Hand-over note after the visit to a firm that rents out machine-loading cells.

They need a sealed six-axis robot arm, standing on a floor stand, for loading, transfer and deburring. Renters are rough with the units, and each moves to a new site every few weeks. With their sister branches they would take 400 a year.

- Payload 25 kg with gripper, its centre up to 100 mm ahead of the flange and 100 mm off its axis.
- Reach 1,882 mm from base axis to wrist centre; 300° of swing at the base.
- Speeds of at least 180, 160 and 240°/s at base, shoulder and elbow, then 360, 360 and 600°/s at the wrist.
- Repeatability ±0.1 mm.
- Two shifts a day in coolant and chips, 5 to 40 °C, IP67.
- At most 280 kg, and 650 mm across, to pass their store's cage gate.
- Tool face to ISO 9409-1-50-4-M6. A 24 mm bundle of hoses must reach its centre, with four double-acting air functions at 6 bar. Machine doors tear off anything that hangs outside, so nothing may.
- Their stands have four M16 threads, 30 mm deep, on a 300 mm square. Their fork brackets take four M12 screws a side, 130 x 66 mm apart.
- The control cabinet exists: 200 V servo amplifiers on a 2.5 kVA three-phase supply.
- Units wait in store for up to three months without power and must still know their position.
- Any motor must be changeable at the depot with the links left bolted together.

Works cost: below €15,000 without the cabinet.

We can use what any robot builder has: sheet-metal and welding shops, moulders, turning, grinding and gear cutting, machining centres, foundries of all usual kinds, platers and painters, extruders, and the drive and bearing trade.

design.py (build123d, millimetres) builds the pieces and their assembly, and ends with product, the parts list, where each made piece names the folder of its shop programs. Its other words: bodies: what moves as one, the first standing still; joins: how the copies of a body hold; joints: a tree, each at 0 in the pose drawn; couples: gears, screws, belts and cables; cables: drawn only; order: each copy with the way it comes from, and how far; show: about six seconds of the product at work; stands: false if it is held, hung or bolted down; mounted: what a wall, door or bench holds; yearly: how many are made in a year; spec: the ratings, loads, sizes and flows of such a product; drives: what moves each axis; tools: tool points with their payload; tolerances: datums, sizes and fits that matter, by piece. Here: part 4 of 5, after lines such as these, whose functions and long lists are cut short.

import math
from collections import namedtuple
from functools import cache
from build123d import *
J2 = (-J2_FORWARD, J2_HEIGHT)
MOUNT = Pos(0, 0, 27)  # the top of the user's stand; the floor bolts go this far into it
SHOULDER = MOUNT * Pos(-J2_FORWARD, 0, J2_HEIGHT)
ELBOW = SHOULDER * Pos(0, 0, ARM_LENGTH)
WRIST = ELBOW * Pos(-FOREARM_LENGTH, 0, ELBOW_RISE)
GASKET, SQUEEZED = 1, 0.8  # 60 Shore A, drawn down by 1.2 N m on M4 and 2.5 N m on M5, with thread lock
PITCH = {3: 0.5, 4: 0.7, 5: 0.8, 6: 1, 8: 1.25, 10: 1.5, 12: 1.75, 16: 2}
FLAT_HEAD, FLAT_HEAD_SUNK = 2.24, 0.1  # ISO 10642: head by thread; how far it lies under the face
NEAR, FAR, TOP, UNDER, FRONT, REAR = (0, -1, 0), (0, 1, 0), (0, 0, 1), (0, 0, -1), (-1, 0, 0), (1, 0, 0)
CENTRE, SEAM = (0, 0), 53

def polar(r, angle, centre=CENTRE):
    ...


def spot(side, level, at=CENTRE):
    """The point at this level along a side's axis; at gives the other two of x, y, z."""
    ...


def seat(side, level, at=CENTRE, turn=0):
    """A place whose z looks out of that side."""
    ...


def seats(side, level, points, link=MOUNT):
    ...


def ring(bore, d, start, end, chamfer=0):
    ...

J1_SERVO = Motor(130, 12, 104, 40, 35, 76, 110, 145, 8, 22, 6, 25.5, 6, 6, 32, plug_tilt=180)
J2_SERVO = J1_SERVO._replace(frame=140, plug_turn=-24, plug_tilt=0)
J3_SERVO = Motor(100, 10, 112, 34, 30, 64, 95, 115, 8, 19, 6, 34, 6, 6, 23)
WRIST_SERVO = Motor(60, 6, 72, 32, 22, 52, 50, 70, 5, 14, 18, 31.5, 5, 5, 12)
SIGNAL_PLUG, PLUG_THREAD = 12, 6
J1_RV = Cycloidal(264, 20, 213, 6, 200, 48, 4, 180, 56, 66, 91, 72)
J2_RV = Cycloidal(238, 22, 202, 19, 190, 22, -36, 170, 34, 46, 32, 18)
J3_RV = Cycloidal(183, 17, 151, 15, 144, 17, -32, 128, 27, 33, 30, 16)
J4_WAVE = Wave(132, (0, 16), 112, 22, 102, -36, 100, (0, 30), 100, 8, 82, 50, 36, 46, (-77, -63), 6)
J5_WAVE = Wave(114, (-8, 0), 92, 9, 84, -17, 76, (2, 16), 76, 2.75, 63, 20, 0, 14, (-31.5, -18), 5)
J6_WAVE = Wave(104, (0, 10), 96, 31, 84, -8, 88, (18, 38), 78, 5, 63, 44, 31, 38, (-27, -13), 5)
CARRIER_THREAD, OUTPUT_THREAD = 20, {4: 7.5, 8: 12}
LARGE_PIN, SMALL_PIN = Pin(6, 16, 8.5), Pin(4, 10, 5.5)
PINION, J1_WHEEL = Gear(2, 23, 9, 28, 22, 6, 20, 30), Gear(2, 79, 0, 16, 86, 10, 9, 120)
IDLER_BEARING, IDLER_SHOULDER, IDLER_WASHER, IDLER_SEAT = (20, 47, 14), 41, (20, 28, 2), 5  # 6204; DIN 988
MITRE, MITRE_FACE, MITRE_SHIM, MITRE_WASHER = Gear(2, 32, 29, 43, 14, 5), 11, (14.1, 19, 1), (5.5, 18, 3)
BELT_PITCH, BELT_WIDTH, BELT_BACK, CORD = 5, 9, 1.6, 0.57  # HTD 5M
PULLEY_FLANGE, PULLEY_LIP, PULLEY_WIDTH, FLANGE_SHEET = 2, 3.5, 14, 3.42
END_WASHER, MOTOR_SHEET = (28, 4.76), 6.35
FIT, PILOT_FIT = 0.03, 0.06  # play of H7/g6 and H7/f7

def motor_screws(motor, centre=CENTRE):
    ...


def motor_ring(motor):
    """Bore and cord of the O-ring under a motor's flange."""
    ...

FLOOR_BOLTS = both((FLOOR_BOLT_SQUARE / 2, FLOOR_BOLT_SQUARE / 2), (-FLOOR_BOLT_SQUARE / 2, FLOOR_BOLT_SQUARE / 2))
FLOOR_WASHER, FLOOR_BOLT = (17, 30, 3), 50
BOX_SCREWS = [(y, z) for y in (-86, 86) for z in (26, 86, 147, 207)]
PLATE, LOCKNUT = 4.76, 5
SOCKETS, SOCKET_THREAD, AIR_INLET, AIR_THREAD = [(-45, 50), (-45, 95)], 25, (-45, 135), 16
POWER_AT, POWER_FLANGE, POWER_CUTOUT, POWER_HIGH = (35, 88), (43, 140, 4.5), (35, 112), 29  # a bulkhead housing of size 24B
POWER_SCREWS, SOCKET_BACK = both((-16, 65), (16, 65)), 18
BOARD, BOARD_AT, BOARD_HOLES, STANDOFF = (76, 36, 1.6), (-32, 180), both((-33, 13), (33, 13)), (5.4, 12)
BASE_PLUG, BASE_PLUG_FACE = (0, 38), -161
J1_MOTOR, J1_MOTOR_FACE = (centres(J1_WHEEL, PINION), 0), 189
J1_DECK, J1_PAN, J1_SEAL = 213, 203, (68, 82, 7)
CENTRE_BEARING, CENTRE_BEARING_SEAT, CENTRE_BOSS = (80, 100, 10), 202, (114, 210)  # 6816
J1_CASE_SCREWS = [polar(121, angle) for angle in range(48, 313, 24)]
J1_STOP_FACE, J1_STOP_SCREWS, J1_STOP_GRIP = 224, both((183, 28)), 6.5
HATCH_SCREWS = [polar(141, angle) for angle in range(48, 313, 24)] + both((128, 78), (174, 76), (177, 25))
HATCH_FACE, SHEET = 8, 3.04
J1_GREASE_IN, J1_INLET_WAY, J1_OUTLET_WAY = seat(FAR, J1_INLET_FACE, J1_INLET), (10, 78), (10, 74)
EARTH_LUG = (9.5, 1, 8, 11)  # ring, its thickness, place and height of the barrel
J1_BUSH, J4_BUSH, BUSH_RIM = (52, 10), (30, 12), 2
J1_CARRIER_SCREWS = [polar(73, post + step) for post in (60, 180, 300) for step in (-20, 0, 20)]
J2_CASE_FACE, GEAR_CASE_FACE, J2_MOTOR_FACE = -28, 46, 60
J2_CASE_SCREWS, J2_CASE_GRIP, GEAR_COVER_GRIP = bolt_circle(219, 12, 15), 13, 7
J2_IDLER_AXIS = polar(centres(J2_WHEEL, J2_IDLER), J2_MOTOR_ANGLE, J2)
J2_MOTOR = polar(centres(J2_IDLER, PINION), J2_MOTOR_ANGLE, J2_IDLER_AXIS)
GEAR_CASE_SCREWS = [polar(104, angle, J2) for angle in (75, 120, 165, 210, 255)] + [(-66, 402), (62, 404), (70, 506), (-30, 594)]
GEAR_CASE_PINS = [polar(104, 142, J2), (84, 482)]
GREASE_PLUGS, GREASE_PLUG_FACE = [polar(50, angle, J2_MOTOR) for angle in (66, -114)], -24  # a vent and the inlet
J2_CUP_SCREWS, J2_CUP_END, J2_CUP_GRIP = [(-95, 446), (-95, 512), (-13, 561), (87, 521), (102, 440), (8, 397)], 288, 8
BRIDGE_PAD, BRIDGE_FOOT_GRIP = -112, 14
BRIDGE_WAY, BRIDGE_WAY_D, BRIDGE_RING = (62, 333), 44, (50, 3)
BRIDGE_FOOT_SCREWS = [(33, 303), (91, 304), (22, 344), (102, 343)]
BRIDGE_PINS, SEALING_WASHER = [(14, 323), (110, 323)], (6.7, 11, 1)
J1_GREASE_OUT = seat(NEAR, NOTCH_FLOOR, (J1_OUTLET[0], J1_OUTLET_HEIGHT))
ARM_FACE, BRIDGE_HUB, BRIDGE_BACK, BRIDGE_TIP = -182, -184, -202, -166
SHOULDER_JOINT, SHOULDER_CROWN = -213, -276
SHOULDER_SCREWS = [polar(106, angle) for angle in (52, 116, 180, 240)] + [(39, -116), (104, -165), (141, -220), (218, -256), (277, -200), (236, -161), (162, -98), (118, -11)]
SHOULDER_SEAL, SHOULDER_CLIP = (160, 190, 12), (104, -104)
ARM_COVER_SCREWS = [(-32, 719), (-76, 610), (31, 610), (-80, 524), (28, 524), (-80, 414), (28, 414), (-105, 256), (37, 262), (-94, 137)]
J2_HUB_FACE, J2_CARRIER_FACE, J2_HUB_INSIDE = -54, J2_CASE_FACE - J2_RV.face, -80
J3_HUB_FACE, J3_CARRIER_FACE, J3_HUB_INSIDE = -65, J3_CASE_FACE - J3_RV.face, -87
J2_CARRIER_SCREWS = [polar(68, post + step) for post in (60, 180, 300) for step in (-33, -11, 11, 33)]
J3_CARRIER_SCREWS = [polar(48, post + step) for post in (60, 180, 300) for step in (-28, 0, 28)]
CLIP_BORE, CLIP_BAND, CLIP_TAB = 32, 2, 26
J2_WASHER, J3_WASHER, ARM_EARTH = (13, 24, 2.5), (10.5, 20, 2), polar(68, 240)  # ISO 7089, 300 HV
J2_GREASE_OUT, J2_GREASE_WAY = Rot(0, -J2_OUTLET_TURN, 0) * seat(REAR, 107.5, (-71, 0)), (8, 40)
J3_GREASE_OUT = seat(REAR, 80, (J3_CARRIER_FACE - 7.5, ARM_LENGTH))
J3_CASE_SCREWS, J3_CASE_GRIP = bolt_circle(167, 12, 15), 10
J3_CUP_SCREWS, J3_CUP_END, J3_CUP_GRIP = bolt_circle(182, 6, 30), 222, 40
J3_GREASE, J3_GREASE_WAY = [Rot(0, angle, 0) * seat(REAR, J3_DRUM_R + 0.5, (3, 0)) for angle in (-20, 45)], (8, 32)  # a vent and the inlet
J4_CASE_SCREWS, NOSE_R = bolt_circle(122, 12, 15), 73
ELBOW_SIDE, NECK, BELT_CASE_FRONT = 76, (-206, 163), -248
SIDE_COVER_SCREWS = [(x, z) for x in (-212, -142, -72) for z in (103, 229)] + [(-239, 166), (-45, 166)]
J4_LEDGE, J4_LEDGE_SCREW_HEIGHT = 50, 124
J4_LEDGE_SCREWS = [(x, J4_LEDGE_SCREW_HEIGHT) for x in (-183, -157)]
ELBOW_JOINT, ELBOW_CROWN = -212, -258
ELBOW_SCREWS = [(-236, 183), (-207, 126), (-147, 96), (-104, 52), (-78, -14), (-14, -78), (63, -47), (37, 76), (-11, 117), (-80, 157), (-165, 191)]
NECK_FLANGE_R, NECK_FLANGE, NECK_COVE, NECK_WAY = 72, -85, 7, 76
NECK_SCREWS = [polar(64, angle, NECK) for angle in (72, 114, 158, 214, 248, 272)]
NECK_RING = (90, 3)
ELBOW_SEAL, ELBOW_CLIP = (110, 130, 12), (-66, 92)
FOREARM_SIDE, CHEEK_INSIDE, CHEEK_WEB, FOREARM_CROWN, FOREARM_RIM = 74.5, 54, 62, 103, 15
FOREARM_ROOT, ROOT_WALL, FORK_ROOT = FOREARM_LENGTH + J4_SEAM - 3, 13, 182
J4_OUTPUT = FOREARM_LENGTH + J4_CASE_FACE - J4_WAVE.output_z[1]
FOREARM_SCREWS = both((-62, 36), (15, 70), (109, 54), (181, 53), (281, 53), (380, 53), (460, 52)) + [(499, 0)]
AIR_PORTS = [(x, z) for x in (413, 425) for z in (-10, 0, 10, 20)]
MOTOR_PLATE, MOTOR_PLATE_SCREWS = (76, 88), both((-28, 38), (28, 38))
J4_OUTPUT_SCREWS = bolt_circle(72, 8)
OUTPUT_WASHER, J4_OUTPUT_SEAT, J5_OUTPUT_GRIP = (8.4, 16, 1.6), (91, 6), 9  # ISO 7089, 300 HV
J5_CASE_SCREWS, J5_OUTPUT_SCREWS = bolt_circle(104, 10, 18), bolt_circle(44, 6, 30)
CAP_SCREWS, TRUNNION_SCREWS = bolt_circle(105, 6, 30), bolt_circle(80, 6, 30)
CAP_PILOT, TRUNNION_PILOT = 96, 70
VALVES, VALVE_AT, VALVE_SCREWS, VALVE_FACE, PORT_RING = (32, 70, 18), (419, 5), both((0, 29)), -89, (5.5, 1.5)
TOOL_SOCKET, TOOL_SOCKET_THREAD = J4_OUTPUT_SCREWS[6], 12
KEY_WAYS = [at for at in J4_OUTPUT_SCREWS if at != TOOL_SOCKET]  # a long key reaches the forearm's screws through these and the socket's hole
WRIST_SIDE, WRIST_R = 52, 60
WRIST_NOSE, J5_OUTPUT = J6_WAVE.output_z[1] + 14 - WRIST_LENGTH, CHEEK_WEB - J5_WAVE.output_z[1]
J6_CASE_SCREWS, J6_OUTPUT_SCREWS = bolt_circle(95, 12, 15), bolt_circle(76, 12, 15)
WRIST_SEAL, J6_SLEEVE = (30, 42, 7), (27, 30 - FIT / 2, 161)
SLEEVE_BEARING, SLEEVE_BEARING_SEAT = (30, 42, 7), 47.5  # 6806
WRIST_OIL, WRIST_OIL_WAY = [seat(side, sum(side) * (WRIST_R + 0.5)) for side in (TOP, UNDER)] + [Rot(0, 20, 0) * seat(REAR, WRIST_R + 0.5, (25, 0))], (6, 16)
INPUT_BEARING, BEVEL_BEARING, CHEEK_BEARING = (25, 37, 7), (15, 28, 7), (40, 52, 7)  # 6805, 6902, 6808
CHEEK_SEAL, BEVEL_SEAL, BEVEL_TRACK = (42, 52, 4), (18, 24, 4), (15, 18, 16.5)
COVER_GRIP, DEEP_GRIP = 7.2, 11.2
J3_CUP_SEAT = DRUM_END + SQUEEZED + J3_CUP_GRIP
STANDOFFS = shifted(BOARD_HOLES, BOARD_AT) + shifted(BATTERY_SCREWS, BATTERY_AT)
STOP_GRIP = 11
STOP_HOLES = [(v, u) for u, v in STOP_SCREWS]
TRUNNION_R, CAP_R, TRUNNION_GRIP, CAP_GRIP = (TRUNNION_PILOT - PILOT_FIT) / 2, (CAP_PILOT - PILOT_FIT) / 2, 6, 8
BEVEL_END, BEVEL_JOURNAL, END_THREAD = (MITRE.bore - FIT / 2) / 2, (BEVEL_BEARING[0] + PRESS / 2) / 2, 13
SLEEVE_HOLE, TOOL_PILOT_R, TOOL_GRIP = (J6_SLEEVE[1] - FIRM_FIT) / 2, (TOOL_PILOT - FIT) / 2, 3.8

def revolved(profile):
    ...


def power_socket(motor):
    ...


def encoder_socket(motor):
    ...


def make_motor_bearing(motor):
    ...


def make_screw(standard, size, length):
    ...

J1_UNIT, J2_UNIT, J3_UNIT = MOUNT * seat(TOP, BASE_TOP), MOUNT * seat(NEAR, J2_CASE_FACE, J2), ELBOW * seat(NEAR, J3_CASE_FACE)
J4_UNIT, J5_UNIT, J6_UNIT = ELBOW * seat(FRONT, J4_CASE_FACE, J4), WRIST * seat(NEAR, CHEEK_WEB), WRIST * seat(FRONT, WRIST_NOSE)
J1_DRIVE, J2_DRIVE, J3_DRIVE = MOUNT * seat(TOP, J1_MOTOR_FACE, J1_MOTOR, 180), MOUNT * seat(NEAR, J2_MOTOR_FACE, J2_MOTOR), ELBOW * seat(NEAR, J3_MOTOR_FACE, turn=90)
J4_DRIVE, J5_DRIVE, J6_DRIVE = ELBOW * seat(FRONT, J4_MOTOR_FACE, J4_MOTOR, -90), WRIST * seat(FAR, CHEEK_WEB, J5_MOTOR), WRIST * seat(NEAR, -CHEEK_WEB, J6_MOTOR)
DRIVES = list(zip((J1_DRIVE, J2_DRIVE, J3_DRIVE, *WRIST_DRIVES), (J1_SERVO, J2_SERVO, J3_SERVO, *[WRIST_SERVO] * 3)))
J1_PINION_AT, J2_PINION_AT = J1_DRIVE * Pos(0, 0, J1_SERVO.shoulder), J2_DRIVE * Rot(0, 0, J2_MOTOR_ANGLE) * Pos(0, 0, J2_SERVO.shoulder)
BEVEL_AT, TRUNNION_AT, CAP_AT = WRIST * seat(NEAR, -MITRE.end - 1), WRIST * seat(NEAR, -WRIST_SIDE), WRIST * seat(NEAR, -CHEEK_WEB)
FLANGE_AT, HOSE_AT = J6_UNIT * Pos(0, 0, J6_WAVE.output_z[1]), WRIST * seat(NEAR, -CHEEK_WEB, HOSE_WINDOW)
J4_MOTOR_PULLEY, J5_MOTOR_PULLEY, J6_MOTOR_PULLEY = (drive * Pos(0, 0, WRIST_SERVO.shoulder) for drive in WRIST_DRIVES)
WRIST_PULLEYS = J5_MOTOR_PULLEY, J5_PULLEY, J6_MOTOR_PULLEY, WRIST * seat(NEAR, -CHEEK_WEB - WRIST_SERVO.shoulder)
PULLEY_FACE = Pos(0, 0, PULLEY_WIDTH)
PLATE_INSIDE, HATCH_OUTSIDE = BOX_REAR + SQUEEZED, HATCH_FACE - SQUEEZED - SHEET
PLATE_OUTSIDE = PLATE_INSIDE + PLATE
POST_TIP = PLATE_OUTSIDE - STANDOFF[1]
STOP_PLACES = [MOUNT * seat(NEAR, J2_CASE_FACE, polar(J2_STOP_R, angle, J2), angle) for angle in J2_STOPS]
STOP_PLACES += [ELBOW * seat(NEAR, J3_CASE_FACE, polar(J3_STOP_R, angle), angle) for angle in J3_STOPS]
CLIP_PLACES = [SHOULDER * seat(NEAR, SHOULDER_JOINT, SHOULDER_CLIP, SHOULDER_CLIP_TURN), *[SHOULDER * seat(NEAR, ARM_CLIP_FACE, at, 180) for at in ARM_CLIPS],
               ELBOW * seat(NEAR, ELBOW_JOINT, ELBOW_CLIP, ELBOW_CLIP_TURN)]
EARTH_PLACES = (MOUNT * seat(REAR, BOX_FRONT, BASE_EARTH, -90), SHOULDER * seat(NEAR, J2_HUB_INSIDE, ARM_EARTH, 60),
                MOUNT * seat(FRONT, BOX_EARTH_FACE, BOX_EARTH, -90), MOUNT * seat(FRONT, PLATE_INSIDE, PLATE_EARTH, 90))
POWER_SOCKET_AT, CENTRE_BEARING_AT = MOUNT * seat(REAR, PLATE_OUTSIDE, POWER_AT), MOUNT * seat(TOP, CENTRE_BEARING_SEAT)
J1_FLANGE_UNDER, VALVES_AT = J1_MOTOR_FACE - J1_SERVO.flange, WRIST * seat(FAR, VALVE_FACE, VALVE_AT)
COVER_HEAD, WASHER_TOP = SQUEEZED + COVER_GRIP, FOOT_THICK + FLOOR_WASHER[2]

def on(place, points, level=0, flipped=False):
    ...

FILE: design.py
# Screws are class 12.9, button and flat heads 10.9. Those whose holes run through a wall of a sealed room are coated with thread seal, which locks them too.
# Machined faces that are bolted metal to metal round such a room are laid in anaerobic flange sealant, which also keeps water from between iron and aluminium
Screws = namedtuple("Screws", "body size length places standard", defaults=("ISO4762",))
SCREWS = {
    "Floor bolt": Screws("base", 16, FLOOR_BOLT, seats(TOP, WASHER_TOP, FLOOR_BOLTS)),
    "Base plug with thread seal": Screws("base", 10, 12, seats(FRONT, BASE_PLUG_FACE, [BASE_PLUG])),
    "Hatch screw": Screws("base", 4, 10, seats(UNDER, HATCH_OUTSIDE, HATCH_SCREWS), "ISO7380"),
    "J1 grease plug with thread seal": Screws("base", J1_INLET_WAY[0], 10, [MOUNT * J1_GREASE_IN], "ISO4026"),
    "J1 outlet plug with thread seal": Screws("turret", J1_OUTLET_WAY[0], 10, [MOUNT * J1_GREASE_OUT], "ISO4026"),
    "Base earth screw": Screws("base", 5, 10, on(EARTH_PLACES[0], [CENTRE], EARTH_LUG[1])),
    "Box earth screw": Screws("base", 5, 10, on(EARTH_PLACES[2], [CENTRE], EARTH_LUG[1])),
    "Plate earth screw with thread seal": Screws("base", 5, 6, on(EARTH_PLACES[3], [CENTRE], EARTH_LUG[1])),
    "Power socket screw with thread seal": Screws("base", 4, 10, on(POWER_SOCKET_AT, POWER_SCREWS, POWER_FLANGE[2])),
    "Box screw": Screws("base", 5, 75, seats(REAR, PLATE_OUTSIDE, BOX_SCREWS)),
    "Board screw": Screws("base", 3, 6, seats(FRONT, POST_TIP - BOARD[2], STANDOFFS)),
    "J1 motor screw with thread seal": Screws("base", 8, 25, [J1_DRIVE * Pos(u, v, -J1_SERVO.flange - SHEET * (u > 0)) * Rot(180, 0, 0) for u, v in motor_screws(J1_SERVO)]),
    "J1 pinion screw with thread lock": Screws("J1 rotor", 6, 16, on(J1_PINION_AT, [CENTRE], PINION.web + END_WASHER[1]), "ISO7380"),
    "J1 case screw with thread seal": Screws("base", 10, 35, seats(UNDER, J1_DECK, J1_CASE_SCREWS)),
    "J1 stop screw": Screws("base", 8, 20, seats(TOP, J1_STOP_FACE + J1_STOP_GRIP, J1_STOP_SCREWS)),
    "J1 carrier screw": Screws("turret", 10, 65, on(J1_UNIT, J1_CARRIER_SCREWS, J1_RV.back, True)),
    "J2 case screw with thread seal": Screws("turret", 8, 25, on(J2_UNIT, J2_CASE_SCREWS, J2_CASE_GRIP)),
    "J2 stop screw": Screws("turret", 8, 25, on(STOP_PLACES[0], STOP_HOLES, STOP_GRIP) + on(STOP_PLACES[1], STOP_HOLES, STOP_GRIP)),
    "J2 grease plug with thread seal": Screws("turret", 8, 10, seats(NEAR, GREASE_PLUG_FACE, GREASE_PLUGS), "ISO4026"),
    "Idler screw with thread seal": Screws("turret", 8, 20, seats(FAR, J2_MOTOR_FACE - FLAT_HEAD_SUNK, [J2_IDLER_AXIS]), "ISO10642"),
    "Gear cover screw": Screws("turret", 6, 16, seats(FAR, GEAR_CASE_FACE + GEAR_COVER_GRIP, GEAR_CASE_SCREWS)),
    "J2 motor screw with thread seal": Screws("turret", 8, 25, on(J2_DRIVE, motor_screws(J2_SERVO), -J2_SERVO.flange, True)),
    "J2 pinion screw with thread lock": Screws("J2 rotor", 6, 16, on(J2_PINION_AT, [CENTRE], PINION.web + END_WASHER[1]), "ISO7380"),
    "J2 cup screw": Screws("turret", 5, 16, seats(FAR, J2_MOTOR_FACE + SQUEEZED + J2_CUP_GRIP, J2_CUP_SCREWS)),
    "Bridge foot screw": Screws("turret", 6, 25, seats(NEAR, BRIDGE_PAD - BRIDGE_FOOT_GRIP - SEALING_WASHER[2], BRIDGE_FOOT_SCREWS)),
    "Shoulder clip screw with thread seal": Screws("turret", 5, 10, on(CLIP_PLACES[0], [(CLIP_TAB, 0)], CLIP_BAND)),
    "Shoulder cover screw": Screws("turret", 5, 20, seats(NEAR, SHOULDER_JOINT - SQUEEZED - DEEP_GRIP, SHOULDER_SCREWS, SHOULDER)),
    "J2 carrier screw": Screws("arm", 12, 35, seats(NEAR, J2_HUB_INSIDE - J2_WASHER[2], J2_CARRIER_SCREWS, SHOULDER)),
    "J2 outlet plug with thread seal": Screws("arm", J2_GREASE_WAY[0], 10, [SHOULDER * J2_GREASE_OUT * Pos(0, 0, -1)], "ISO4026"),
    "J3 outlet plug with thread seal": Screws("arm", J3_GREASE_WAY[0], 10, [SHOULDER * J3_GREASE_OUT * Pos(0, 0, -1)], "ISO4026"),
    "Arm earth screw": Screws("arm", 5, 10, on(EARTH_PLACES[1], [CENTRE], EARTH_LUG[1])),
    "J3 carrier screw": Screws("arm", 10, 30, seats(NEAR, J3_HUB_INSIDE - J3_WASHER[2], J3_CARRIER_SCREWS, ELBOW)),
    "Arm clip screw": Screws("arm", 5, 10, [place * Pos(CLIP_TAB, 0, CLIP_BAND) for place in CLIP_PLACES[1:3]]),
    "Arm cover screw": Screws("arm", 5, 16, seats(NEAR, ARM_FACE - COVER_HEAD, ARM_COVER_SCREWS, SHOULDER)),
    "J3 case screw": Screws("elbow", 6, 25, on(J3_UNIT, J3_CASE_SCREWS, J3_CASE_GRIP)),
    "J3 stop screw with thread seal": Screws("elbow", 8, 25, on(STOP_PLACES[2], STOP_HOLES, STOP_GRIP) + on(STOP_PLACES[3], STOP_HOLES, STOP_GRIP)),
    "J3 grease plug with thread seal": Screws("elbow", J3_GREASE_WAY[0], 10, [ELBOW * place for place in J3_GREASE], "ISO4026"),
    "J3 motor screw with thread seal": Screws("elbow", 8, 25, on(J3_DRIVE, motor_screws(J3_SERVO), -J3_SERVO.flange, True)),
    "J3 cup screw": Screws("elbow", 5, 50, seats(FAR, J3_CUP_SEAT, J3_CUP_SCREWS, ELBOW)),
    "J4 motor screw": Screws("elbow", 5, 12, on(J4_DRIVE, motor_screws(WRIST_SERVO), -WRIST_SERVO.flange, True)),
    "J4 pulley screw with thread lock": Screws("J4 rotor", 5, 12, on(J4_MOTOR_PULLEY * PULLEY_FACE, [CENTRE], FLANGE_SHEET - FLAT_HEAD_SUNK), "ISO10642"),
    "Bracket screw": Screws("elbow", 6, 16, seats(FAR, J4_LEDGE + MOTOR_SHEET, J4_LEDGE_SCREWS, ELBOW)),
    "J4 case screw": Screws("elbow", 5, 30, on(J4_UNIT, J4_CASE_SCREWS, J4_WAVE.flange_z[1])),
    "Side cover screw": Screws("elbow", 4, 16, seats(FAR, ELBOW_SIDE + COVER_HEAD, SIDE_COVER_SCREWS, ELBOW)),
    "Neck screw": Screws("elbow", 5, 16, seats(NEAR, NECK_FLANGE, NECK_SCREWS, ELBOW)),
    "Elbow clip screw with thread seal": Screws("elbow", 5, 10, on(CLIP_PLACES[3], [(CLIP_TAB, 0)], CLIP_BAND)),
    "Elbow cover screw": Screws("elbow", 5, 20, seats(NEAR, ELBOW_JOINT - SQUEEZED - DEEP_GRIP, ELBOW_SCREWS, ELBOW)),
    "J4 output screw with thread lock": Screws("forearm", 8, 25, seats(FRONT, J4_OUTPUT - ROOT_WALL - OUTPUT_WASHER[2], J4_OUTPUT_SCREWS, WRIST)),
    "Key way plug with thread seal": Screws("forearm", 12, 10, seats(FRONT, FORK_ROOT, KEY_WAYS, WRIST), "ISO4026"),
    "J5 case screw with thread seal": Screws("forearm", 5, 16, on(J5_UNIT, J5_CASE_SCREWS, J5_WAVE.flange_z[0], True)),
    "Cap screw with thread seal": Screws("forearm", 5, 16, on(CAP_AT, CAP_SCREWS, CAP_GRIP)),
    "J5 motor screw": Screws("forearm", 5, 12, on(J5_DRIVE, motor_screws(WRIST_SERVO), -WRIST_SERVO.flange, True)),
    "J6 motor screw": Screws("forearm", 5, 12, on(J6_DRIVE, motor_screws(WRIST_SERVO), -WRIST_SERVO.flange, True)),
    "J5 plate screw": Screws("forearm", 5, 14, on(J5_DRIVE, MOTOR_PLATE_SCREWS, MOTOR_SHEET)),
    "J6 plate screw": Screws("forearm", 5, 14, on(J6_DRIVE, MOTOR_PLATE_SCREWS, MOTOR_SHEET)),
    **{name: Screws(body, 5, 12, on(place * PULLEY_FACE, [CENTRE], FLANGE_SHEET - FLAT_HEAD_SUNK), "ISO10642") for name, body, place in zip(
        ("J5 pulley screw with thread lock", "J5 input screw with thread lock", "J6 pulley screw with thread lock", "Bevel pulley screw with thread lock"), ("J5 rotor", "J5 input", "J6 rotor", "bevel shaft"), WRIST_PULLEYS)},
    "Valve screw": Screws("forearm", 4, 25, on(VALVES_AT, VALVE_SCREWS, VALVES[2])),
    "Near cover screw": Screws("forearm", 4, 16, seats(NEAR, -FOREARM_SIDE - COVER_HEAD, FOREARM_SCREWS, WRIST)),
    "Far cover screw": Screws("forearm", 4, 16, seats(FAR, FOREARM_SIDE + COVER_HEAD, FOREARM_SCREWS, WRIST)),
    "Port plug with thread seal": Screws("forearm", 5, 6, seats(NEAR, -FOREARM_CROWN, AIR_PORTS, WRIST), "ISO7380"),
    "J5 output screw with thread lock": Screws("wrist", 8, 20, seats(NEAR, J5_OUTPUT - J5_OUTPUT_GRIP - OUTPUT_WASHER[2], J5_OUTPUT_SCREWS, WRIST)),
    "Trunnion screw with thread seal": Screws("wrist", 5, 16, on(TRUNNION_AT, TRUNNION_SCREWS, TRUNNION_GRIP)),
    "Mitre screw with thread lock": Screws("bevel shaft", 5, 12, seats(FAR, MITRE_WASHER[2] - MITRE.start, [CENTRE], WRIST)),
    "J6 case screw": Screws("wrist", 4, 20, on(J6_UNIT, J6_CASE_SCREWS, J6_WAVE.flange_z[1])),
    "Wrist oil plug with thread seal": Screws("wrist", WRIST_OIL_WAY[0], 8, [WRIST * place * Pos(0, 0, -0.5) for place in WRIST_OIL], "ISO4026"),
    "Flange screw with thread seal": Screws("flange", 4, 10, on(FLANGE_AT, J6_OUTPUT_SCREWS, TOOL_GRIP)),
}


def screws(name):
    group = SCREWS[name]
    return [place * make_screw(group.standard, group.size, group.length) for place in group.places]


def motor_bearings(motor, *drives):
    return [drive * Pos(0, 0, z) * make_motor_bearing(motor) for drive in drives for z in (-8, -motor.frame)]


def placed(piece, places, at=Pos()):
    return [at * place * piece for place in places]


def spigot_ring(unit):
    return revolved(ring(unit.spigot - FIT - 3.2, unit.spigot + 0.5, -4, -1.8, 0.6))


# ---------------------------------------------------------------- parts list
WHITE, GREY, BLACK, URETHANE = "#f1f1f3 paint", "#85858b paint", "#19191b paint", "#b9b27a plastic"
IRON, A356, AL6061, NBR = "ductile iron", "aluminium A356", "aluminium 6061-T6", "rubber NBR"  # the A356 castings come from the foundry in the T6 temper
C45, TOUGH_STEEL, S235, STAINLESS, HARD_STAINLESS = "steel C45", "alloy steel 42CrMo4", "mild steel S235", "stainless steel 304", "stainless steel 420"
# The 42CrMo4 bar is sold hardened and tempered to 32 HRC. The gears' teeth are hobbed last and see no quench: they are gas nitrided at 520 C, 0.3 deep to 600 HV,


def made(material, finish, *names):
    return {name: {"folder": name.lower().replace(" ", "_"), "material": material, "finish": finish} for name in names}


def bought(name, grams, material="steel", finish=None, threads=()):
    return {"bought": name, "material": material, "finish": finish or material, "grams": grams, "threads": list(threads)}


def thread(d, place, length, male=False, pitch=None):
    """A thread from this place down its z."""
    ends = [[round(c, 3) for c in (place * Pos(0, 0, z)).position] for z in (0, -length)]
    return {"male": male, "d": d, "pitch": pitch or PITCH[d], "from": ends[0], "to": ends[1]}


def threads(d, points, level, length):
    return [thread(d, Pos(*at, level), length) for at in points]

def servo(axis, name, motor, grams):
    socket = lambda d, place: [thread(d, place, PLUG_THREAD + 1, pitch=1)]
    return {f"{axis} motor frame": bought(name, grams[0], "aluminium", "black paint", socket(motor.plug, power_socket(motor))),
            f"{axis} stator": bought(name, grams[1], finish="copper"), f"{axis} rotor": bought(name, grams[2], threads=threads(motor.end, [CENTRE], motor.tip, END_THREAD + 3)),
            f"{axis} motor bearing": bought(name, grams[3]), f"{axis} brake": bought(name, grams[4], finish="black paint"),
            f"{axis} encoder": bought(name, grams[5], "aluminium", "#a02020 paint", socket(SIGNAL_PLUG, encoder_socket(motor)))}


def cycloidal(axis, name, grams, in_case=(), in_carrier=()):
    return {f"{axis} case": bought(name, grams[0], finish="blackened steel", threads=in_case), f"{axis} carrier": bought(name, grams[1], threads=in_carrier),
            **{f"{axis} {part}": bought(name, weight) for part, weight in zip(("cycloid disc", "crank", "main bearing", "input"), grams[2:])},
            **{f"{axis} {part}": bought(name, weight, NBR, "black rubber") for part, weight in (("output seal", 30), ("spigot seal", 3))}}


def strain_wave(axis, name, grams, in_output, in_input=()):
    return {f"{axis} circular spline": bought(name, grams[0], finish="blackened steel"), f"{axis} flexspline": bought(name, grams[1], finish="blackened steel", threads=in_output),
            f"{axis} wave generator": bought(name, grams[2], threads=in_input), f"{axis} crossed rollers": bought(name, grams[3]), f"{axis} output seal": bought(name, 3, NBR, "black rubber")}


def plug(name, d, grams):
    return bought(name, grams, "zinc", "nickel", [thread(d, Pos(), PLUG_THREAD, True, 1)])


def panel_socket(name, d, grams):
    return bought(name, grams, "brass", "nickel", [thread(d, Pos(), 10, True, 1.5)])


def lip_seal(size, grams):
    return bought("radial shaft seal {} x {} x {} NBR".format(*size), grams, NBR, "black rubber")


def bearing(place, name, size, *grams):
    return {f"{place} bearing {half}": bought("{}, {} x {} x {}".format(name, *size), weight) for half, weight in zip(("inner", "outer"), grams)}


def belt(length):
    return bought(f"timing belt HTD {length}-5M-{BELT_WIDTH}", round(length * 0.035), "rubber", "black rubber")


O_RINGS = {"Motor O-ring": motor_ring(J1_SERVO), "J3 motor O-ring": motor_ring(J3_SERVO), "Bridge O-ring": BRIDGE_RING, "Neck O-ring": NECK_RING, "Port O-ring": PORT_RING}
PIECES = {
    **made(IRON, BLACK, "Base"), **made(IRON, GREY, "Turret"), **made(A356, BLACK, "Connector box"), **made(A356, GREY, "Lower arm", "Gear cover"),
    **made(A356, WHITE, "J2 motor cup", "Shoulder bridge", "Shoulder cover", "Arm cover", "Elbow housing", "J3 motor cup", "Side cover", "Elbow bridge", "Elbow cover",
           "Forearm", "Near forearm cover", "Far forearm cover", "Wrist body"),
    **made(S235, BLACK, "Hatch plate", "Connector plate"),
    **made(S235, "zinc steel", "Motor plate", "J4 motor bracket", "End washer", "Harness plate"),
    **made(C45, "zinc steel", "Stop block", "J1 stop"), **made(C45, "blackened steel", "J1 sleeve", "Idler pin", "Bevel shaft", "Tool flange"), **made(C45, "nickel", "Trunnion"),
    **made(TOUGH_STEEL, "blackened steel", "Stop pin", "J2 stop pin"),
    **made(TOUGH_STEEL, "steel", "Pinion", "J1 wheel", "J2 idler", "J2 wheel"), **made(STAINLESS, "stainless steel", "J6 sleeve"),
    **made(HARD_STAINLESS, "stainless steel", "Shoulder seal track", "Elbow seal track"),
    **made(AL6061, "aluminium", "J4 motor pulley", "J4 pulley", "Wrist pulley", "Pulley flange", "Small pulley flange", "J4 pipe", "J4 pipe hub", "Bearing cap"), **made(AL6061, WHITE, "Hose tube"),
    **made(NBR, "black rubber", "Hatch gasket", "Box gasket", "J2 cup gasket", "Shoulder gasket", "Arm gasket", "J3 cup gasket", "Side gasket", "Elbow gasket", "Forearm gasket"),
    **made("FR4", "green plastic", "Battery board"),
    **servo("J1", "AC servo motor 200 V 1.8 kW 8.6 N m, 0.6 N m/A, 5000 rpm at most, with shaft seal, 24 V brake 12 N m and 20-bit absolute encoder", J1_SERVO, (900, 3300, 1900, 45, 2100, 250)),
    **servo("J2", "AC servo motor 200 V 2.5 kW 12 N m, 0.6 N m/A, 5000 rpm at most, with shaft seal, 24 V brake 20 N m and 20-bit absolute encoder", J2_SERVO, (1100, 5000, 2700, 45, 2100, 250)),
    **servo("J3", "AC servo motor 200 V 1.8 kW 5.7 N m, 0.6 N m/A, 5000 rpm at most, with shaft seal, 24 V brake 8 N m and 20-bit absolute encoder", J3_SERVO, (600, 2200, 1300, 40, 1100, 170)),
    **servo("Wrist", "AC servo motor 200 V 400 W 1.27 N m, 6000 rpm at most, with 24 V brake 1.3 N m and 20-bit absolute encoder", WRIST_SERVO, (200, 480, 380, 25, 380, 80)),
    # The J1 reducer's bearings carry the whole arm: its weight tilts them with about 1,400 N m, and an emergency stop, with J2's motor capped at 20 N m, with up to 4,160 N m for a moment
    **cycloidal("J1", "hollow cycloidal reducer with 264 mm flange, ratio 36.75, 980 N m, tilting moment 2450 N m, 4900 N m for a moment", (5200, 5300, 1020, 140, 420, 550), threads(10, J1_CASE_SCREWS, J1_RV.thick, J1_RV.thick)),
    **cycloidal("J2", "cycloidal reducer size 160N, ratio 102.81, 1600 N m", (4600, 7000, 1700, 450, 550, 270), (), threads(12, J2_CARRIER_SCREWS, J2_RV.face, CARRIER_THREAD)),
    **cycloidal("J3", "cycloidal reducer size 60N, ratio 102.17, 600 N m", (2300, 3100, 700, 140, 330, 160), (), threads(10, J3_CARRIER_SCREWS, J3_RV.face, CARRIER_THREAD)),
    **strain_wave("J4", "hollow strain wave reducer size 32, ratio 50, with crossed roller bearing of 100 mm pitch and 8 mm rollers", (2000, 1260, 1030, 150), threads(8, J4_OUTPUT_SCREWS, J4_WAVE.output_z[1], OUTPUT_THREAD[8])),
    **strain_wave("J5", "strain wave reducer size 25, ratio 80, with crossed roller bearing", (800, 500, 260, 15), threads(8, J5_OUTPUT_SCREWS, J5_WAVE.output_z[1], OUTPUT_THREAD[8]),
                  [thread(5, seat(UNDER, J5_WAVE.seat_z[0]), END_THREAD)]),
    **strain_wave("J6", "hollow strain wave reducer size 25, ratio 50, for oil, with crossed roller bearing", (950, 570, 430, 45), threads(4, J6_OUTPUT_SCREWS, J6_WAVE.output_z[1], OUTPUT_THREAD[4])),
    "Power plug": plug("keyed circular plug M32, 6 poles, 630 V 60 A", J1_SERVO.plug, 130), "J3 power plug": plug("keyed circular plug M23, 6 poles, 630 V 30 A", J3_SERVO.plug, 55),
    "Wrist power plug": plug("keyed circular plug M12, 6 poles, 630 V 12 A", WRIST_SERVO.plug, 12),
    "Encoder plug": plug("keyed circular plug M12, 8 poles, 30 V 2 A", SIGNAL_PLUG, 12),
    "Power socket": bought("keyed modular bulkhead socket size 24B with flange seal, 6 poles 70 A, 3 poles 40 A, 24 poles 10 A and earth, 630 V, IP67", 380, "aluminium", "dark grey paint"),
    "Encoder socket": panel_socket("keyed panel socket M25, encoders, 26 poles, IP67", SOCKET_THREAD, 90),
    "User socket": panel_socket("keyed panel socket M25, user signals and Ethernet, 32 poles, IP67", SOCKET_THREAD, 90),
    "Tool socket": panel_socket("keyed panel socket M12, tool signals and Ethernet, 17 poles, IP67", TOOL_SOCKET_THREAD, 25),
    **{name: bought(f"locknut M{d} x 1.5", grams, "brass", "nickel", [thread(d, Pos(0, 0, LOCKNUT), LOCKNUT, pitch=1.5)])
       for name, d, grams in (("Socket nut", SOCKET_THREAD, 12), ("Air inlet nut", AIR_THREAD, 7))},
    "Exhaust": bought("bulkhead exhaust M8 with silencer and non-return flap, for 6 mm tube", 8, "brass", "nickel", [thread(8, Pos(), 8, True)]),
    "Earth lug": bought("angled ring terminal M5 with serrated ring, 2.5 to 6 mm2", 2, "copper", "tin"),
    "J1 harness bush": bought("slit multi-hole cable bush 52 mm", 25, NBR, "black rubber"), "J4 harness bush": bought("slit multi-hole cable bush 30 mm", 9, NBR, "black rubber"),
    "Air inlet": panel_socket("push-in bulkhead union M16 for 8 mm air tube", AIR_THREAD, 40),
    "Standoff": bought("blind self-clinching standoff M3 x 12", 2, threads=threads(3, [CENTRE], STANDOFF[1], 7)),
    "Battery": bought("lithium battery pack 3.6 V 5.2 Ah in holder, with fuse and lead", 50, "ABS", "blue plastic"),
    "Valve manifold": bought("flange-mounted manifold of four 5/2 solenoid valves 24 V 1 W", 260, "aluminium"),
    "Buffer": bought("urethane sleeve for a 20 mm pin, 36 x 20, 90 Shore A", 17, "rubber", URETHANE),
    "J1 buffer": bought("urethane sleeve for a 20 mm pin, 32 x 20, 90 Shore A", 12, "rubber", URETHANE),
    "Stop dowel": bought("hardened dowel pin ISO 8734 12 x 24", 21), "Sealing washer": bought("bonded sealing washer M6, 6.7 x 11 x 1, steel and NBR", 0.5, finish="zinc steel"),
    "Cable clip": bought("rubber-lined P-clip 32 mm", 18, finish="zinc steel"),
    "Sleeve seal": lip_seal(J1_SEAL, 20), "Shoulder seal": lip_seal(SHOULDER_SEAL, 130), "Elbow seal": lip_seal(ELBOW_SEAL, 60), "Wrist seal": lip_seal(WRIST_SEAL, 6),
    "Bevel seal": lip_seal(BEVEL_SEAL, 2), "Bevel seal track": bought("hardened and plunge-ground inner ring IR 15 x 18 x 16.5", 10),
    "Bevel shim": bought("shim rings DIN 988 20 x 28, picked to 0.3 to 0.5 in steps of 0.05", 1),
    "Cheek seal": lip_seal(CHEEK_SEAL, 5), **{name: {"bought": "ORING {:g}x{:g}".format(*size)} for name, size in O_RINGS.items()},
    "J4 belt": belt(355), "J5 belt": belt(900), "J6 belt": belt(700), "Hose tube O-ring": bought("O-ring 41 x 2", 1, NBR, "black rubber"),
    **{f"Idler bearing {half}": {"bought": "BEARING 6204"} for half in ("inner", "outer")}, "Idler washer": bought("support washer DIN 988 20 x 28 x 2", 5),
    "Idler clip": {**bought("retaining clip for bores DIN 472 47 x 1.75", 6, "spring steel", "blackened steel"), "flexible": True},
    **{f"Input bearing {half}": {"bought": "BEARING 6805"} for half in ("inner", "outer")},
    **bearing("Centre", "ball bearing 6816", CENTRE_BEARING, 50, 100), **bearing("Bevel", "sealed ball bearing 6902-2RS", BEVEL_BEARING, 5, 11),
    **bearing("Cheek", "sealed ball bearing 6808-2RS", CHEEK_BEARING, 12, 21), **bearing("Sleeve", "sealed ball bearing 6806-2RS", SLEEVE_BEARING, 9, 15),
    "Mitre gear": bought("hardened and ground zerol mitre gear module 2, 32 teeth, bore 14", 190), "Hollow mitre gear": bought("hardened and ground zerol mitre gear module 2, 32 teeth, bore 38", 130),
    "Key": bought("parallel key DIN 6885 A 5 x 5 x 12", 2), "Mitre shim": bought("shim washer 14 x 19 x 1", 1), "Mitre washer": bought("hardened washer 5.5 x 18 x 3", 5),
    "Floor washer": {"bought": "ISO7089 M16"}, "J2 carrier washer": {"bought": "ISO7089 M12"}, "J3 carrier washer": {"bought": "ISO7089 M10"},
    "J4 output washer": {"bought": "ISO7089 M8"}, "J5 output washer": {"bought": "ISO7089 M8"},
    "Pipe end bush": bought("push-on end bush with rounded mouth for 34 mm tube", 8, "PA6", "black plastic"),
    "Gear cover dowel": {"bought": "ISO2338 6x16"}, "Bridge dowel": {"bought": "ISO2338 6x16"}, "Neck dowel": {"bought": "ISO2338 5x16"},
    "Diamond pin": bought("hardened diamond locating pin 6 x 16, shank p6, head f7", 3), "Small diamond pin": bought("hardened diamond locating pin 4 x 10, shank p6, head f7", 1),
    **{name: {"bought": f"{group.standard} M{group.size}x{group.length}"} for name, group in SCREWS.items()},
}
PIECES["Floor bolt"]["finish"] = PIECES["Floor washer"]["finish"] = PIECES["Base plug with thread seal"]["finish"] = "blackened steel"


def each(name, *numbers):
    """The copies of a piece by their numbers; of a screw, all of them."""
    return [f"{name}-{k}" for k in numbers or range(1, len(SCREWS[name].places) + 1)]


def every(name, places):
    return each(name, *range(1, len(places) + 1))


def one(*names):
    return [f"{name}-1" for name in names]


def motor_case(axis):
    """What stands still of an axis's motor; its plugs come last."""
    kind, k = (f"J{axis}", 1) if axis < 4 else ("Wrist", axis - 3)
    return [f"{kind} {part}-{k}" for part in ("stator", "motor frame", "brake", "encoder")] + each(f"{kind} motor bearing", 2 * k - 1, 2 * k) + [
        f"Power plug-{axis}" if axis < 3 else f"{kind} power plug-{k}", f"Encoder plug-{axis}"]


def rotor(axis):
    return f"J{axis} rotor-1" if axis < 4 else f"Wrist rotor-{axis - 3}"


def reducer_case(axis):
    if axis < 4:
        return one(f"J{axis} case", f"J{axis} output seal", f"J{axis} spigot seal") + each(f"J{axis} main bearing", 1, 2)
    return one(f"J{axis} circular spline", f"J{axis} crossed rollers", f"J{axis} output seal")


def reducer_output(axis):
    return one(f"J{axis} carrier") + each(f"J{axis} cycloid disc", 1, 2) + each(f"J{axis} crank", 1, 2, 3) if axis < 4 else one(f"J{axis} flexspline")


def reducer_input(axis):
    return f"J{axis} input-1" if axis < 4 else f"J{axis} wave generator-1"


def reducer(axis):
    return reducer_case(axis) + reducer_output(axis) + [reducer_input(axis)]


LINKS = {
    "base": one("Base"),
    "turret": one("Turret", "J1 sleeve", "Stop pin", "J1 buffer", "Gear cover", "Input bearing outer", "Idler pin", "Idler washer", "Idler bearing inner", "J2 cup gasket", "J2 motor cup",
                  "Bridge O-ring", "Shoulder bridge", "Shoulder seal track", "Shoulder gasket", "Shoulder cover", "Cable clip", "Gear cover dowel", "Bridge dowel")
    + ["Motor O-ring-2"] + each("Stop block", 1, 2) + each("Stop dowel", 1, 2) + each("Diamond pin", 1, 2, 3) + every("Sealing washer", BRIDGE_FOOT_SCREWS)
    + reducer_output(1) + reducer_case(2) + motor_case(2),
    "arm": one("Lower arm", "J2 stop pin", "Shoulder seal", "Elbow seal", "Arm gasket", "Arm cover") + ["Stop pin-2", "Earth lug-2"] + each("Buffer", 1, 2) + each("Cable clip", 2, 3)
    + each("Diamond pin", 4, 5) + every("J2 carrier washer", J2_CARRIER_SCREWS) + every("J3 carrier washer", J3_CARRIER_SCREWS) + reducer_output(2) + reducer_output(3),
    "elbow": one("Elbow housing", "J3 motor O-ring", "J3 cup gasket", "J3 motor cup", "Side gasket", "Side cover", "Neck O-ring", "Neck dowel", "Elbow bridge", "Elbow gasket", "Elbow cover",
                 "Elbow seal track", "J4 motor bracket", "J4 belt") + each("Stop block", 3, 4) + each("Stop dowel", 3, 4) + ["Cable clip-4", "Diamond pin-6"]
    + reducer_case(3) + reducer_case(4) + motor_case(3) + motor_case(4),
    "forearm": one("Forearm", "J4 pipe", "J4 pipe hub", "Pipe end bush", "J4 harness bush", "J5 belt", "J6 belt", "Bearing cap", "Cheek bearing outer", "Cheek seal", "Valve manifold", "Exhaust", "Tool socket",
                   "Hose tube", "Hose tube O-ring", "Near forearm cover", "Far forearm cover", "Small diamond pin")
    + every("J4 output washer", J4_OUTPUT_SCREWS) + every("Port O-ring", AIR_PORTS) + each("Motor plate", 1, 2) + each("Forearm gasket", 1, 2) + reducer_output(4) + reducer_case(5) + motor_case(5) + motor_case(6),
    "wrist": one("Wrist body", "Trunnion", "Cheek bearing inner", "Wrist seal", "Bevel seal", "Bevel shim", "Sleeve bearing outer") + ["Small diamond pin-2"] + each("Bevel bearing outer", 1, 2)
    + every("J5 output washer", J5_OUTPUT_SCREWS) + reducer_output(5) + reducer_case(6),
    "flange": one("Tool flange", "J6 sleeve", "Sleeve bearing inner") + ["Small diamond pin-3"] + reducer_output(6),
    "J1 input": one("J1 input", "J1 wheel", "Centre bearing inner"), "J1 rotor": one("J1 rotor", "Pinion", "End washer"),
    "J2 input": one("J2 input", "J2 wheel", "Input bearing inner"), "J2 idler": one("J2 idler", "Idler bearing outer", "Idler clip"),
    "J2 rotor": ["J2 rotor-1", "Pinion-2", "End washer-2"], "J3 rotor": one("J3 rotor", "J3 input"),
    "J4 input": one("J4 wave generator", "J4 pulley"), "J4 rotor": one("Wrist rotor", "J4 motor pulley", "Small pulley flange"),
    "J5 input": ["J5 wave generator-1", "Wrist pulley-2", "Pulley flange-2"], "J5 rotor": ["Wrist rotor-2", "Wrist pulley-1", "Pulley flange-1"],
    "J6 input": one("J6 wave generator", "Hollow mitre gear"), "J6 rotor": ["Wrist rotor-3", "Wrist pulley-3", "Pulley flange-3"],
    "bevel shaft": one("Bevel shaft", "Bevel seal track", "Mitre gear", "Mitre shim", "Mitre washer") + each("Key", 1, 2) + each("Bevel bearing inner", 1, 2) + ["Wrist pulley-4", "Pulley flange-4"],
}
BODIES = {body: parts + [copy for name, group in SCREWS.items() if group.body == body for copy in each(name)] for body, parts in LINKS.items()}
PRESSED = [("Sleeve seal", "Base"), ("J1 sleeve", "Turret"), ("J1 wheel", "J1 input"), ("J2 wheel", "J2 input"), ("Input bearing inner", "J2 input"),
           ("Idler bearing outer", "J2 idler"), ("Shoulder seal", "Lower arm"), ("Elbow seal", "Lower arm"), ("Neck dowel", "Elbow housing"), ("J4 pulley", "J4 wave generator"),
           ("Gear cover dowel", "Turret"), ("Bridge dowel", "Turret"), ("Centre bearing outer", "Base"), ("Shoulder seal track", "Shoulder bridge"), ("Elbow seal track", "Elbow bridge"),
           ("Bevel seal", "Trunnion"), ("Bevel seal track", "Bevel shaft"), ("Sleeve bearing outer", "Wrist body"), ("J6 sleeve", "Tool flange"),
           ("J4 pipe", "J4 pipe hub"), ("J4 pipe hub", "Forearm"), ("Pipe end bush", "J4 pipe"),
           ("Hose tube", "Forearm"), ("Cheek bearing outer", "Bearing cap"), ("Cheek seal", "Bearing cap"), ("Hollow mitre gear", "J6 wave generator"),
           ("Wrist seal", "Wrist body"), ("J1 harness bush", "Harness plate"), ("J4 harness bush", "J4 pipe")]
STOP_PINS = ["Stop pin-1", "J2 stop pin-1", "Stop pin-2"]
JOINS = [[*one(*pair), "press"] for pair in PRESSED] + [[copy, f"{host}-1", "press"] for name, count, host in (
    ("Standoff", len(STANDOFFS), "Connector plate"), ("Bevel bearing inner", 2, "Bevel shaft"))
    for copy in each(name, *range(1, count + 1))]
JOINS += [[*one("Idler clip", "J2 idler"), "snap"]]
JOINS += [[pin, other, "press"] for others in (one("Turret", "Lower arm", "Lower arm"), ["J1 buffer-1", *each("Buffer", 1, 2)]) for pin, other in zip(STOP_PINS, others)]
JOINS += [[f"{pin}-{k}", f"{host}-1", "press"] for pin, hosts in (
    ("Diamond pin", ["Turret"] * 3 + ["Lower arm"] * 2 + ["Elbow housing"]), ("Small diamond pin", ["Forearm", "Wrist body", "Tool flange"]),
    ("Stop dowel", ["Turret"] * 2 + ["Elbow housing"] * 2)) for k, host in enumerate(hosts, 1)]


# ---------------------------------------------------------------- order of assembly
def whole(vector):
    return [round(c) for c in vector]


def put(parts, side, travel=60):
    return {"put": [parts] if isinstance(parts, str) else parts, "from": side, "travel": travel}


def led(parts, *path):
    return {"put": [parts] if isinstance(parts, str) else parts, "path": path}


def screw_in(name, travel=60):
    return put(each(name), whole(Plane(SCREWS[name].places[0]).z_dir), travel)


def plugs_in(name):
    return [put(copy, [round(c, 4) for c in Plane(place).z_dir]) for copy, place in zip(each(name), SCREWS[name].places)]


def group(name, first, *steps):
    return {"group": name, "steps": [{"put": [first] if isinstance(first, str) else first}, *steps]}


def motor_group(name, axis, *steps):
    drive, motor = DRIVES[axis - 1]
    power_, encoder = (Plane(drive * socket(motor)).z_dir for socket in (power_socket, encoder_socket))
    plugs = motor_case(axis)[-2:]
    return group(name, motor_case(axis)[:-2] + [rotor(axis)], led(plugs[0], whole(power_ * 8), whole(encoder * 50)), put(plugs[1], whole(encoder)), *steps)


def belt_steps(axis, pulleys, screws_, side):
    """The belt slides on from the side while the motor is loose in its slots; the outer flanges then shut it in."""
    return (put(f"Wrist pulley-{pulleys[1]}", side), put(f"J{axis} belt-1", side), put(each("Pulley flange", *pulleys), side),
            *[screw_in(f"{name} screw with thread lock") for name in screws_], screw_in(f"J{axis} plate screw"))


def through_window(name):
    """Into the forearm's root by its side window."""
    return [led(f"{name}-{k}", (-80, 0, 0), (0, 0, round(-z)), (0, 150, 0)) if round(z) else led(f"{name}-{k}", (-80, 0, 0), (0, 150, 0)) for k, (_, z) in enumerate(J4_OUTPUT_SCREWS, 1)]


def cover_steps(gasket_, cover, screw, side, travel=60):
    return put(gasket_, side, travel), put(cover, side, travel), screw_in(screw, 90)


# The harness is threaded up from the base with its plugs on, the largest first, as the clips, bridges and slit bushes go on; the motor cups are shut after that.
# J1 to J3 are filled from the inlet, with the vent plugged once grease shows there, until it shows at the outlet beyond the reducer; a tenth is then drawn off.
# The wrist takes ISO VG 68 oil up to its level hole, a third of its room. The bridges' seals, whose lips face the weather, are packed with grease.
ORDER = [
    {"put": ["Base-1"]}, put("Sleeve seal-1", TOP), put(one("Centre bearing outer", "Centre bearing inner"), TOP),
    screw_in("Base plug with thread seal"), put("Earth lug-1", REAR), screw_in("Base earth screw"),
    motor_group("J1 drive", 1, put("Motor O-ring-1", TOP), put("Pinion-1", TOP), put("End washer-1", TOP), screw_in("J1 pinion screw with thread lock")),
    group("harness plate", "Harness plate-1", put("J1 harness bush-1", TOP)),
    put("@J1 drive", UNDER, 250), led("@harness plate", (-45, 0, 0), (0, 0, -250)), screw_in("J1 motor screw with thread seal", 240),
    group("turret", "Turret-1", put("J1 sleeve-1", UNDER, 100), put("Diamond pin-2", UNDER, 120), put(reducer(1), UNDER, 120), screw_in("J1 carrier screw", 130), put("J1 wheel-1", UNDER),
          put("Stop pin-1", UNDER, 80), put("J1 buffer-1", UNDER)),
    put("@turret", TOP, 120), screw_in("J1 case screw with thread seal", 270), put("J1 stop-1", REAR), screw_in("J1 stop screw"),
    *plugs_in("J1 grease plug with thread seal"), screw_in("J1 outlet plug with thread seal", 80),
    put(reducer(2), NEAR, 260), screw_in("J2 case screw with thread seal", 200), put("J2 wheel-1", FAR, 160), put(one("Input bearing outer", "Input bearing inner"), FAR, 160),
    put(one("Gear cover dowel", "Diamond pin"), FAR, 160), put(each("Stop dowel", 1, 2), NEAR), put(each("Stop block", 1, 2), NEAR), screw_in("J2 stop screw"),
    group("idler", "J2 idler-1", put(one("Idler bearing outer", "Idler bearing inner"), NEAR), put("Idler clip-1", NEAR), put("Idler pin-1", NEAR), put("Idler washer-1", FAR)),
    group("gear cover", "Gear cover-1", put("@idler", NEAR), screw_in("Idler screw with thread seal")), put("@gear cover", FAR, 170), screw_in("Gear cover screw", 150),
    motor_group("J2 drive", 2, put("Motor O-ring-2", NEAR), put("Pinion-2", NEAR), put("End washer-2", NEAR), screw_in("J2 pinion screw with thread lock")),
    put("@J2 drive", FAR, 170), screw_in("J2 motor screw with thread seal", 240), screw_in("J2 grease plug with thread seal", 170),
    group("arm", "Lower arm-1", put(STOP_PINS[1:], FAR, 80), put(each("Buffer", 1, 2), FAR), put(each("Diamond pin", 4, 5), FAR), put(one("Shoulder seal", "Elbow seal"), NEAR)),
    put("@arm", NEAR, 160), put(every("J2 carrier washer", J2_CARRIER_SCREWS), NEAR, 120), screw_in("J2 carrier screw", 160), put("Earth lug-2", NEAR, 120), screw_in("Arm earth screw", 120),
    *plugs_in("J2 outlet plug with thread seal"), *plugs_in("J3 outlet plug with thread seal"),
    motor_group("J4 drive", 4, put("J4 motor bracket-1", FRONT), screw_in("J4 motor screw", 140), put("J4 motor pulley-1", FRONT), put("Small pulley flange-1", FRONT), screw_in("J4 pulley screw with thread lock")),
    # The J4 pulley, warmed to 120 C, and the hollow mitre gear are pressed on at the bench, each with the front end of its input shaft on an anvil, so that no force passes the unit's bearings.
    group("J4 unit", reducer(4), put("J4 pulley-1", REAR)), motor_group("J3 drive", 3, put("J3 motor O-ring-1", NEAR)),
    group("elbow", "Elbow housing-1", put(reducer(3), NEAR, 120), screw_in("J3 case screw"),
          put(each("Stop dowel", 3, 4), NEAR), put(each("Stop block", 3, 4), NEAR), screw_in("J3 stop screw with thread seal"),
          put("@J3 drive", FAR, 130), screw_in("J3 motor screw with thread seal", 200), *plugs_in("J3 grease plug with thread seal"),
          put("@J4 unit", FRONT, 120), screw_in("J4 case screw"),
          # The belt is threaded through the side opening and hung on the large pulley. The motor goes in high, passes its pulley through the loop, and drops to tension it.
          {"put": ["J4 belt-1"], "in_place": "threaded"}, led("@J4 drive", (0, 0, 20), (19, 1, 0), (0, 0, 62), (0, 160, 0)), screw_in("Bracket screw", 200),
          put(["Neck dowel-1", "Diamond pin-6"], NEAR)),
    put("@elbow", FAR, 160), put(every("J3 carrier washer", J3_CARRIER_SCREWS), NEAR, 120), screw_in("J3 carrier screw", 150),
    group("pipe", "J4 pipe hub-1", put("J4 pipe-1", REAR)), group("forearm", "Forearm-1", put("@pipe", REAR), put("Small diamond pin-1", REAR)), put("@forearm", FRONT, 150),
    led("Pipe end bush-1", (50, 0, 0), (0, 150, 0)), *through_window("J4 output washer"), *through_window("J4 output screw with thread lock"),
    screw_in("Key way plug with thread seal", 300), put("Tool socket-1", FRONT, 300),
    group("wrist", "Wrist body-1", put(one("Sleeve bearing outer", "Sleeve bearing inner"), REAR), put("Wrist seal-1", REAR), put("Small diamond pin-2", FAR)),
    put("@wrist", FRONT, 160), put(reducer(5), FAR), screw_in("J5 case screw with thread seal"),
    put(every("J5 output washer", J5_OUTPUT_SCREWS), NEAR, 150), screw_in("J5 output screw with thread lock", 150),
    group("J6 unit", reducer(6), put("Hollow mitre gear-1", REAR)), put("@J6 unit", FRONT, 80), screw_in("J6 case screw"),
    group("bevel drive", "Trunnion-1", put("Bevel seal-1", FAR), put(one("Bevel bearing outer", "Bevel bearing inner"), FAR), put("Bevel seal track-1", NEAR),
          put("Bevel shim-1", NEAR), put(["Bevel bearing outer-2", "Bevel bearing inner-2"], NEAR), put("Bevel shaft-1", NEAR),
          put("Mitre shim-1", FAR), put(each("Key", 1, 2), REAR), put("Mitre gear-1", FAR), put("Mitre washer-1", FAR), screw_in("Mitre screw with thread lock")),
    put("@bevel drive", NEAR, 80), screw_in("Trunnion screw with thread seal"),
    group("cap", "Bearing cap-1", put(one("Cheek bearing outer", "Cheek bearing inner"), FAR), put("Cheek seal-1", FAR)), put("@cap", NEAR), screw_in("Cap screw with thread seal"),
    group("flange", "Tool flange-1", put("Small diamond pin-3", REAR), put("J6 sleeve-1", REAR)), put("@flange", FRONT, 180), screw_in("Flange screw with thread seal"), *plugs_in("Wrist oil plug with thread seal"),
    motor_group("J5 drive", 5, put("Motor plate-1", FAR), screw_in("J5 motor screw", 140), put("Wrist pulley-1", FAR)),
    motor_group("J6 drive", 6, put("Motor plate-2", NEAR), screw_in("J6 motor screw", 140), put("Wrist pulley-3", NEAR)),
    put("@J5 drive", FAR, 160), put("@J6 drive", NEAR, 160), *belt_steps(5, (1, 2), ("J5 pulley", "J5 input"), FAR), *belt_steps(6, (3, 4), ("J6 pulley", "Bevel pulley"), NEAR),
    led("J4 harness bush-1", (-40, 0, 0), (0, 150, 0)), put("Hose tube-1", NEAR), {"put": ["Hose tube O-ring-1"], "in_place": "opened"},
    put(each("Cable clip", 2, 3), NEAR, 110), screw_in("Arm clip screw", 110),
    put(["Bridge O-ring-1", "Bridge dowel-1", "Diamond pin-3"], NEAR, 100), group("shoulder bridge", "Shoulder bridge-1", put("Shoulder seal track-1", FAR)), put("@shoulder bridge", NEAR, 110),
    put(every("Sealing washer", BRIDGE_FOOT_SCREWS), NEAR, 130), screw_in("Bridge foot screw", 130), put("Cable clip-1", NEAR), screw_in("Shoulder clip screw with thread seal"),
    group("elbow bridge", "Elbow bridge-1", put(one("Neck O-ring", "Elbow seal track"), FAR)), put("@elbow bridge", NEAR, 130), screw_in("Neck screw", 90),
    put("Cable clip-4", NEAR), screw_in("Elbow clip screw with thread seal"),
    *cover_steps("J2 cup gasket-1", "J2 motor cup-1", "J2 cup screw", FAR, 240), *cover_steps("J3 cup gasket-1", "J3 motor cup-1", "J3 cup screw", FAR, 120),
    *cover_steps("Shoulder gasket-1", "Shoulder cover-1", "Shoulder cover screw", NEAR), *cover_steps("Arm gasket-1", "Arm cover-1", "Arm cover screw", NEAR, 110),
    *cover_steps("Elbow gasket-1", "Elbow cover-1", "Elbow cover screw", NEAR), *cover_steps("Side gasket-1", "Side cover-1", "Side cover screw", FAR),
    group("valve cover", "Near forearm cover-1", put(every("Port O-ring", AIR_PORTS), FAR), put("Valve manifold-1", FAR), screw_in("Valve screw"), put("Exhaust-1", NEAR), screw_in("Port plug with thread seal")),
    *cover_steps("Forearm gasket-1", "@valve cover", "Near cover screw", NEAR),  # the manifold's tube and plug go on from the far side
    *cover_steps("Forearm gasket-2", "Far forearm cover-1", "Far cover screw", FAR),
    group("panel", "Connector plate-1", put(each("Standoff", *range(1, len(STANDOFFS) + 1)), REAR), put(one("Power socket", "Encoder socket", "User socket", "Air inlet"), REAR),
          put(every("Socket nut", SOCKETS) + ["Air inlet nut-1"], FRONT), screw_in("Power socket screw with thread seal"),
          put("Earth lug-4", FRONT), screw_in("Plate earth screw with thread seal"), put(one("Battery board", "Battery"), FRONT), screw_in("Board screw")),
    group("box", "Connector box-1", put("Earth lug-3", FRONT), screw_in("Box earth screw")), put("Box gasket-1", REAR), put("@box", REAR), *cover_steps("Box gasket-2", "@panel", "Box screw", REAR),
    *cover_steps("Hatch gasket-1", "Hatch plate-1", "Hatch screw", UNDER),
    *[led(each(name, *pair), (0, 0, FLOOR_BOLT + 5), (0, side * 200, 0)) for name in ("Floor washer", "Floor bolt") for pair, side in (((1, 3), 1), ((2, 4), -1))],
]


def hinge(name, on_, moves, place, axis, swing=None):
    return {"name": name, "type": "hinge", "on": on_, "moves": moves, "at": [round(c, 3) for c in place.position], "axis": axis, **({"range": swing} if swing else {})}


def geared(axis, ratio):
    """The reducer's input follows its axis."""
    inside = f"J{axis} crank-1" if axis < 4 else f"J{axis} flexspline-1"
    return {"follows": "J3 rotor" if axis == 3 else f"J{axis} input", "drive": f"J{axis}", "ratio": ratio, "between": [reducer_input(axis), inside], "unit": True}


def drive(axis, rated, peak, speed):
    return {"joint": f"J{axis}", "by": [motor_case(axis)[0], rotor(axis)], "rated": rated, "peak": peak, "speed": speed, "brake": True}


def held(level, at, d, position):
    """An H7 seat along y, by a point on its axis."""
    return {"at": [round(c, 3) for c in spot(FAR, level, at)], "d": d, "size": "H7", "position": position}


def datums(face, on_face, level, at, d):
    """A face across y, and the seat that locates on it."""
    return [[round(c, 3) for c in point] for point in (spot(FAR, face, on_face), spot(FAR, level, polar(d / 2, 90, at)))]


# Seats that carry one shaft are bored in one set-up (gear cover, forearm), or on a fixture that locates in the finished first seat (turret, wrist body)
TOLERANCES = {
    "Turret": {"datums": datums(J2_CASE_FACE, polar(110, 90, J2), J2_CASE_FACE + 10, J2, J2_RV.spigot),
               "features": [held(GEAR_CASE_FACE - 4, pin, LARGE_PIN.d, 0.04) for pin in GEAR_CASE_PINS]},
    "Gear cover": {"datums": datums(GEAR_CASE_FACE, polar(104, 90, J2), GEAR_CASE_FACE + 4, J2, INPUT_BEARING[1]),
                   "features": [*[held(GEAR_CASE_FACE + 3, pin, LARGE_PIN.d, 0.04) for pin in GEAR_CASE_PINS], held(GEAR_CASE_FACE + 3, J2_IDLER_AXIS, IDLER_BEARING[0], 0.04),
                                held(GEAR_CASE_FACE + 3, J2_MOTOR, J2_SERVO.spigot, 0.12)]},  # idler and pilot together use half the backlash at worst
    "Forearm": {"datums": datums(CHEEK_WEB, (52, 0), CHEEK_WEB - 4, CENTRE, J5_WAVE.front), "features": [held(4 - CHEEK_WEB, CENTRE, CAP_PILOT, 0.03)]},
    "Wrist body": {"datums": datums(J5_OUTPUT, (0, 33), J5_OUTPUT + 3, CENTRE, J5_WAVE.output), "features": [held(4 - WRIST_SIDE, CENTRE, TRUNNION_PILOT, 0.04)]},
}


# ---------------------------------------------------------------- harness
def way(body, link, *points):
    """Points (place, direction) of a cable on one body, given from the origin of a link."""
    return [(body, link.position + Vector(at), Vector(direction).normalized()) for at, direction in points]


def bundle(route, lane):
    """A cable along a route that starts upward, at its own place in the bundle."""
    across, last, points = Vector(lane), Vector(TOP), []
    for body, at, direction in route:
        if last.cross(direction).length > 0.001:
            across = across.rotate(Axis((0, 0, 0), last.cross(direction)), last.get_angle(direction))
        points.append((body, at + across, direction))
        last = direction
    return points


def from_panel(at, high):
    """From this place on a socket's back, past the J1 motor at this height."""
    return way("base", MOUNT, ((PLATE_OUTSIDE - SOCKET_BACK, *at), FRONT), ((J1_MOTOR[0], math.copysign(82, at[0]), high), FRONT))


def to_plug(body, axis, socket):
    place, motor = DRIVES[axis - 1]
    tail = Plane(place * socket(motor) * Pos(0, 0, motor.plug if socket is power_socket else SIGNAL_PLUG))
    return [(body, tail.origin, -tail.z_dir)]


CLIP_RISE, SHOULDER_RUN, ELBOW_RUN = CLIP_BORE / 2 + CLIP_BAND, (-1, 0, 1), (-0.79, 0, 0.62)
# The cables are torsion-rated (360 degrees a metre) and lie side by side without a common jacket. J1 and J4 each have a slack loop, which winds and
# unwinds: 0.9 m is free between the J1 bush and the next clip or plug (190 degrees a metre), and 0.77 m between the elbow's clip and the J4 bush (250)
J1_LOOP, J4_LOOP = 335, [((-156, -36), REAR), ((-108, -38), REAR), ((-68, 2), FAR), ((-108, 42), FRONT), ((-197, 0), FRONT)]
THROUGH_J1 = (way("base", MOUNT, ((-6, 4, J1_FLANGE_UNDER - J1_BUSH[1]), TOP), ((-6, 4, J1_FLANGE_UNDER + BUSH_RIM), TOP))
              + way("turret", MOUNT, ((0, 7, 292), TOP), ((-21, -30, J1_LOOP), (-0.5, -0.87, 0)), ((-56, -50, J1_LOOP), FRONT), ((-97, -9, J1_LOOP), FAR), ((-10, 88, J1_LOOP), REAR)))
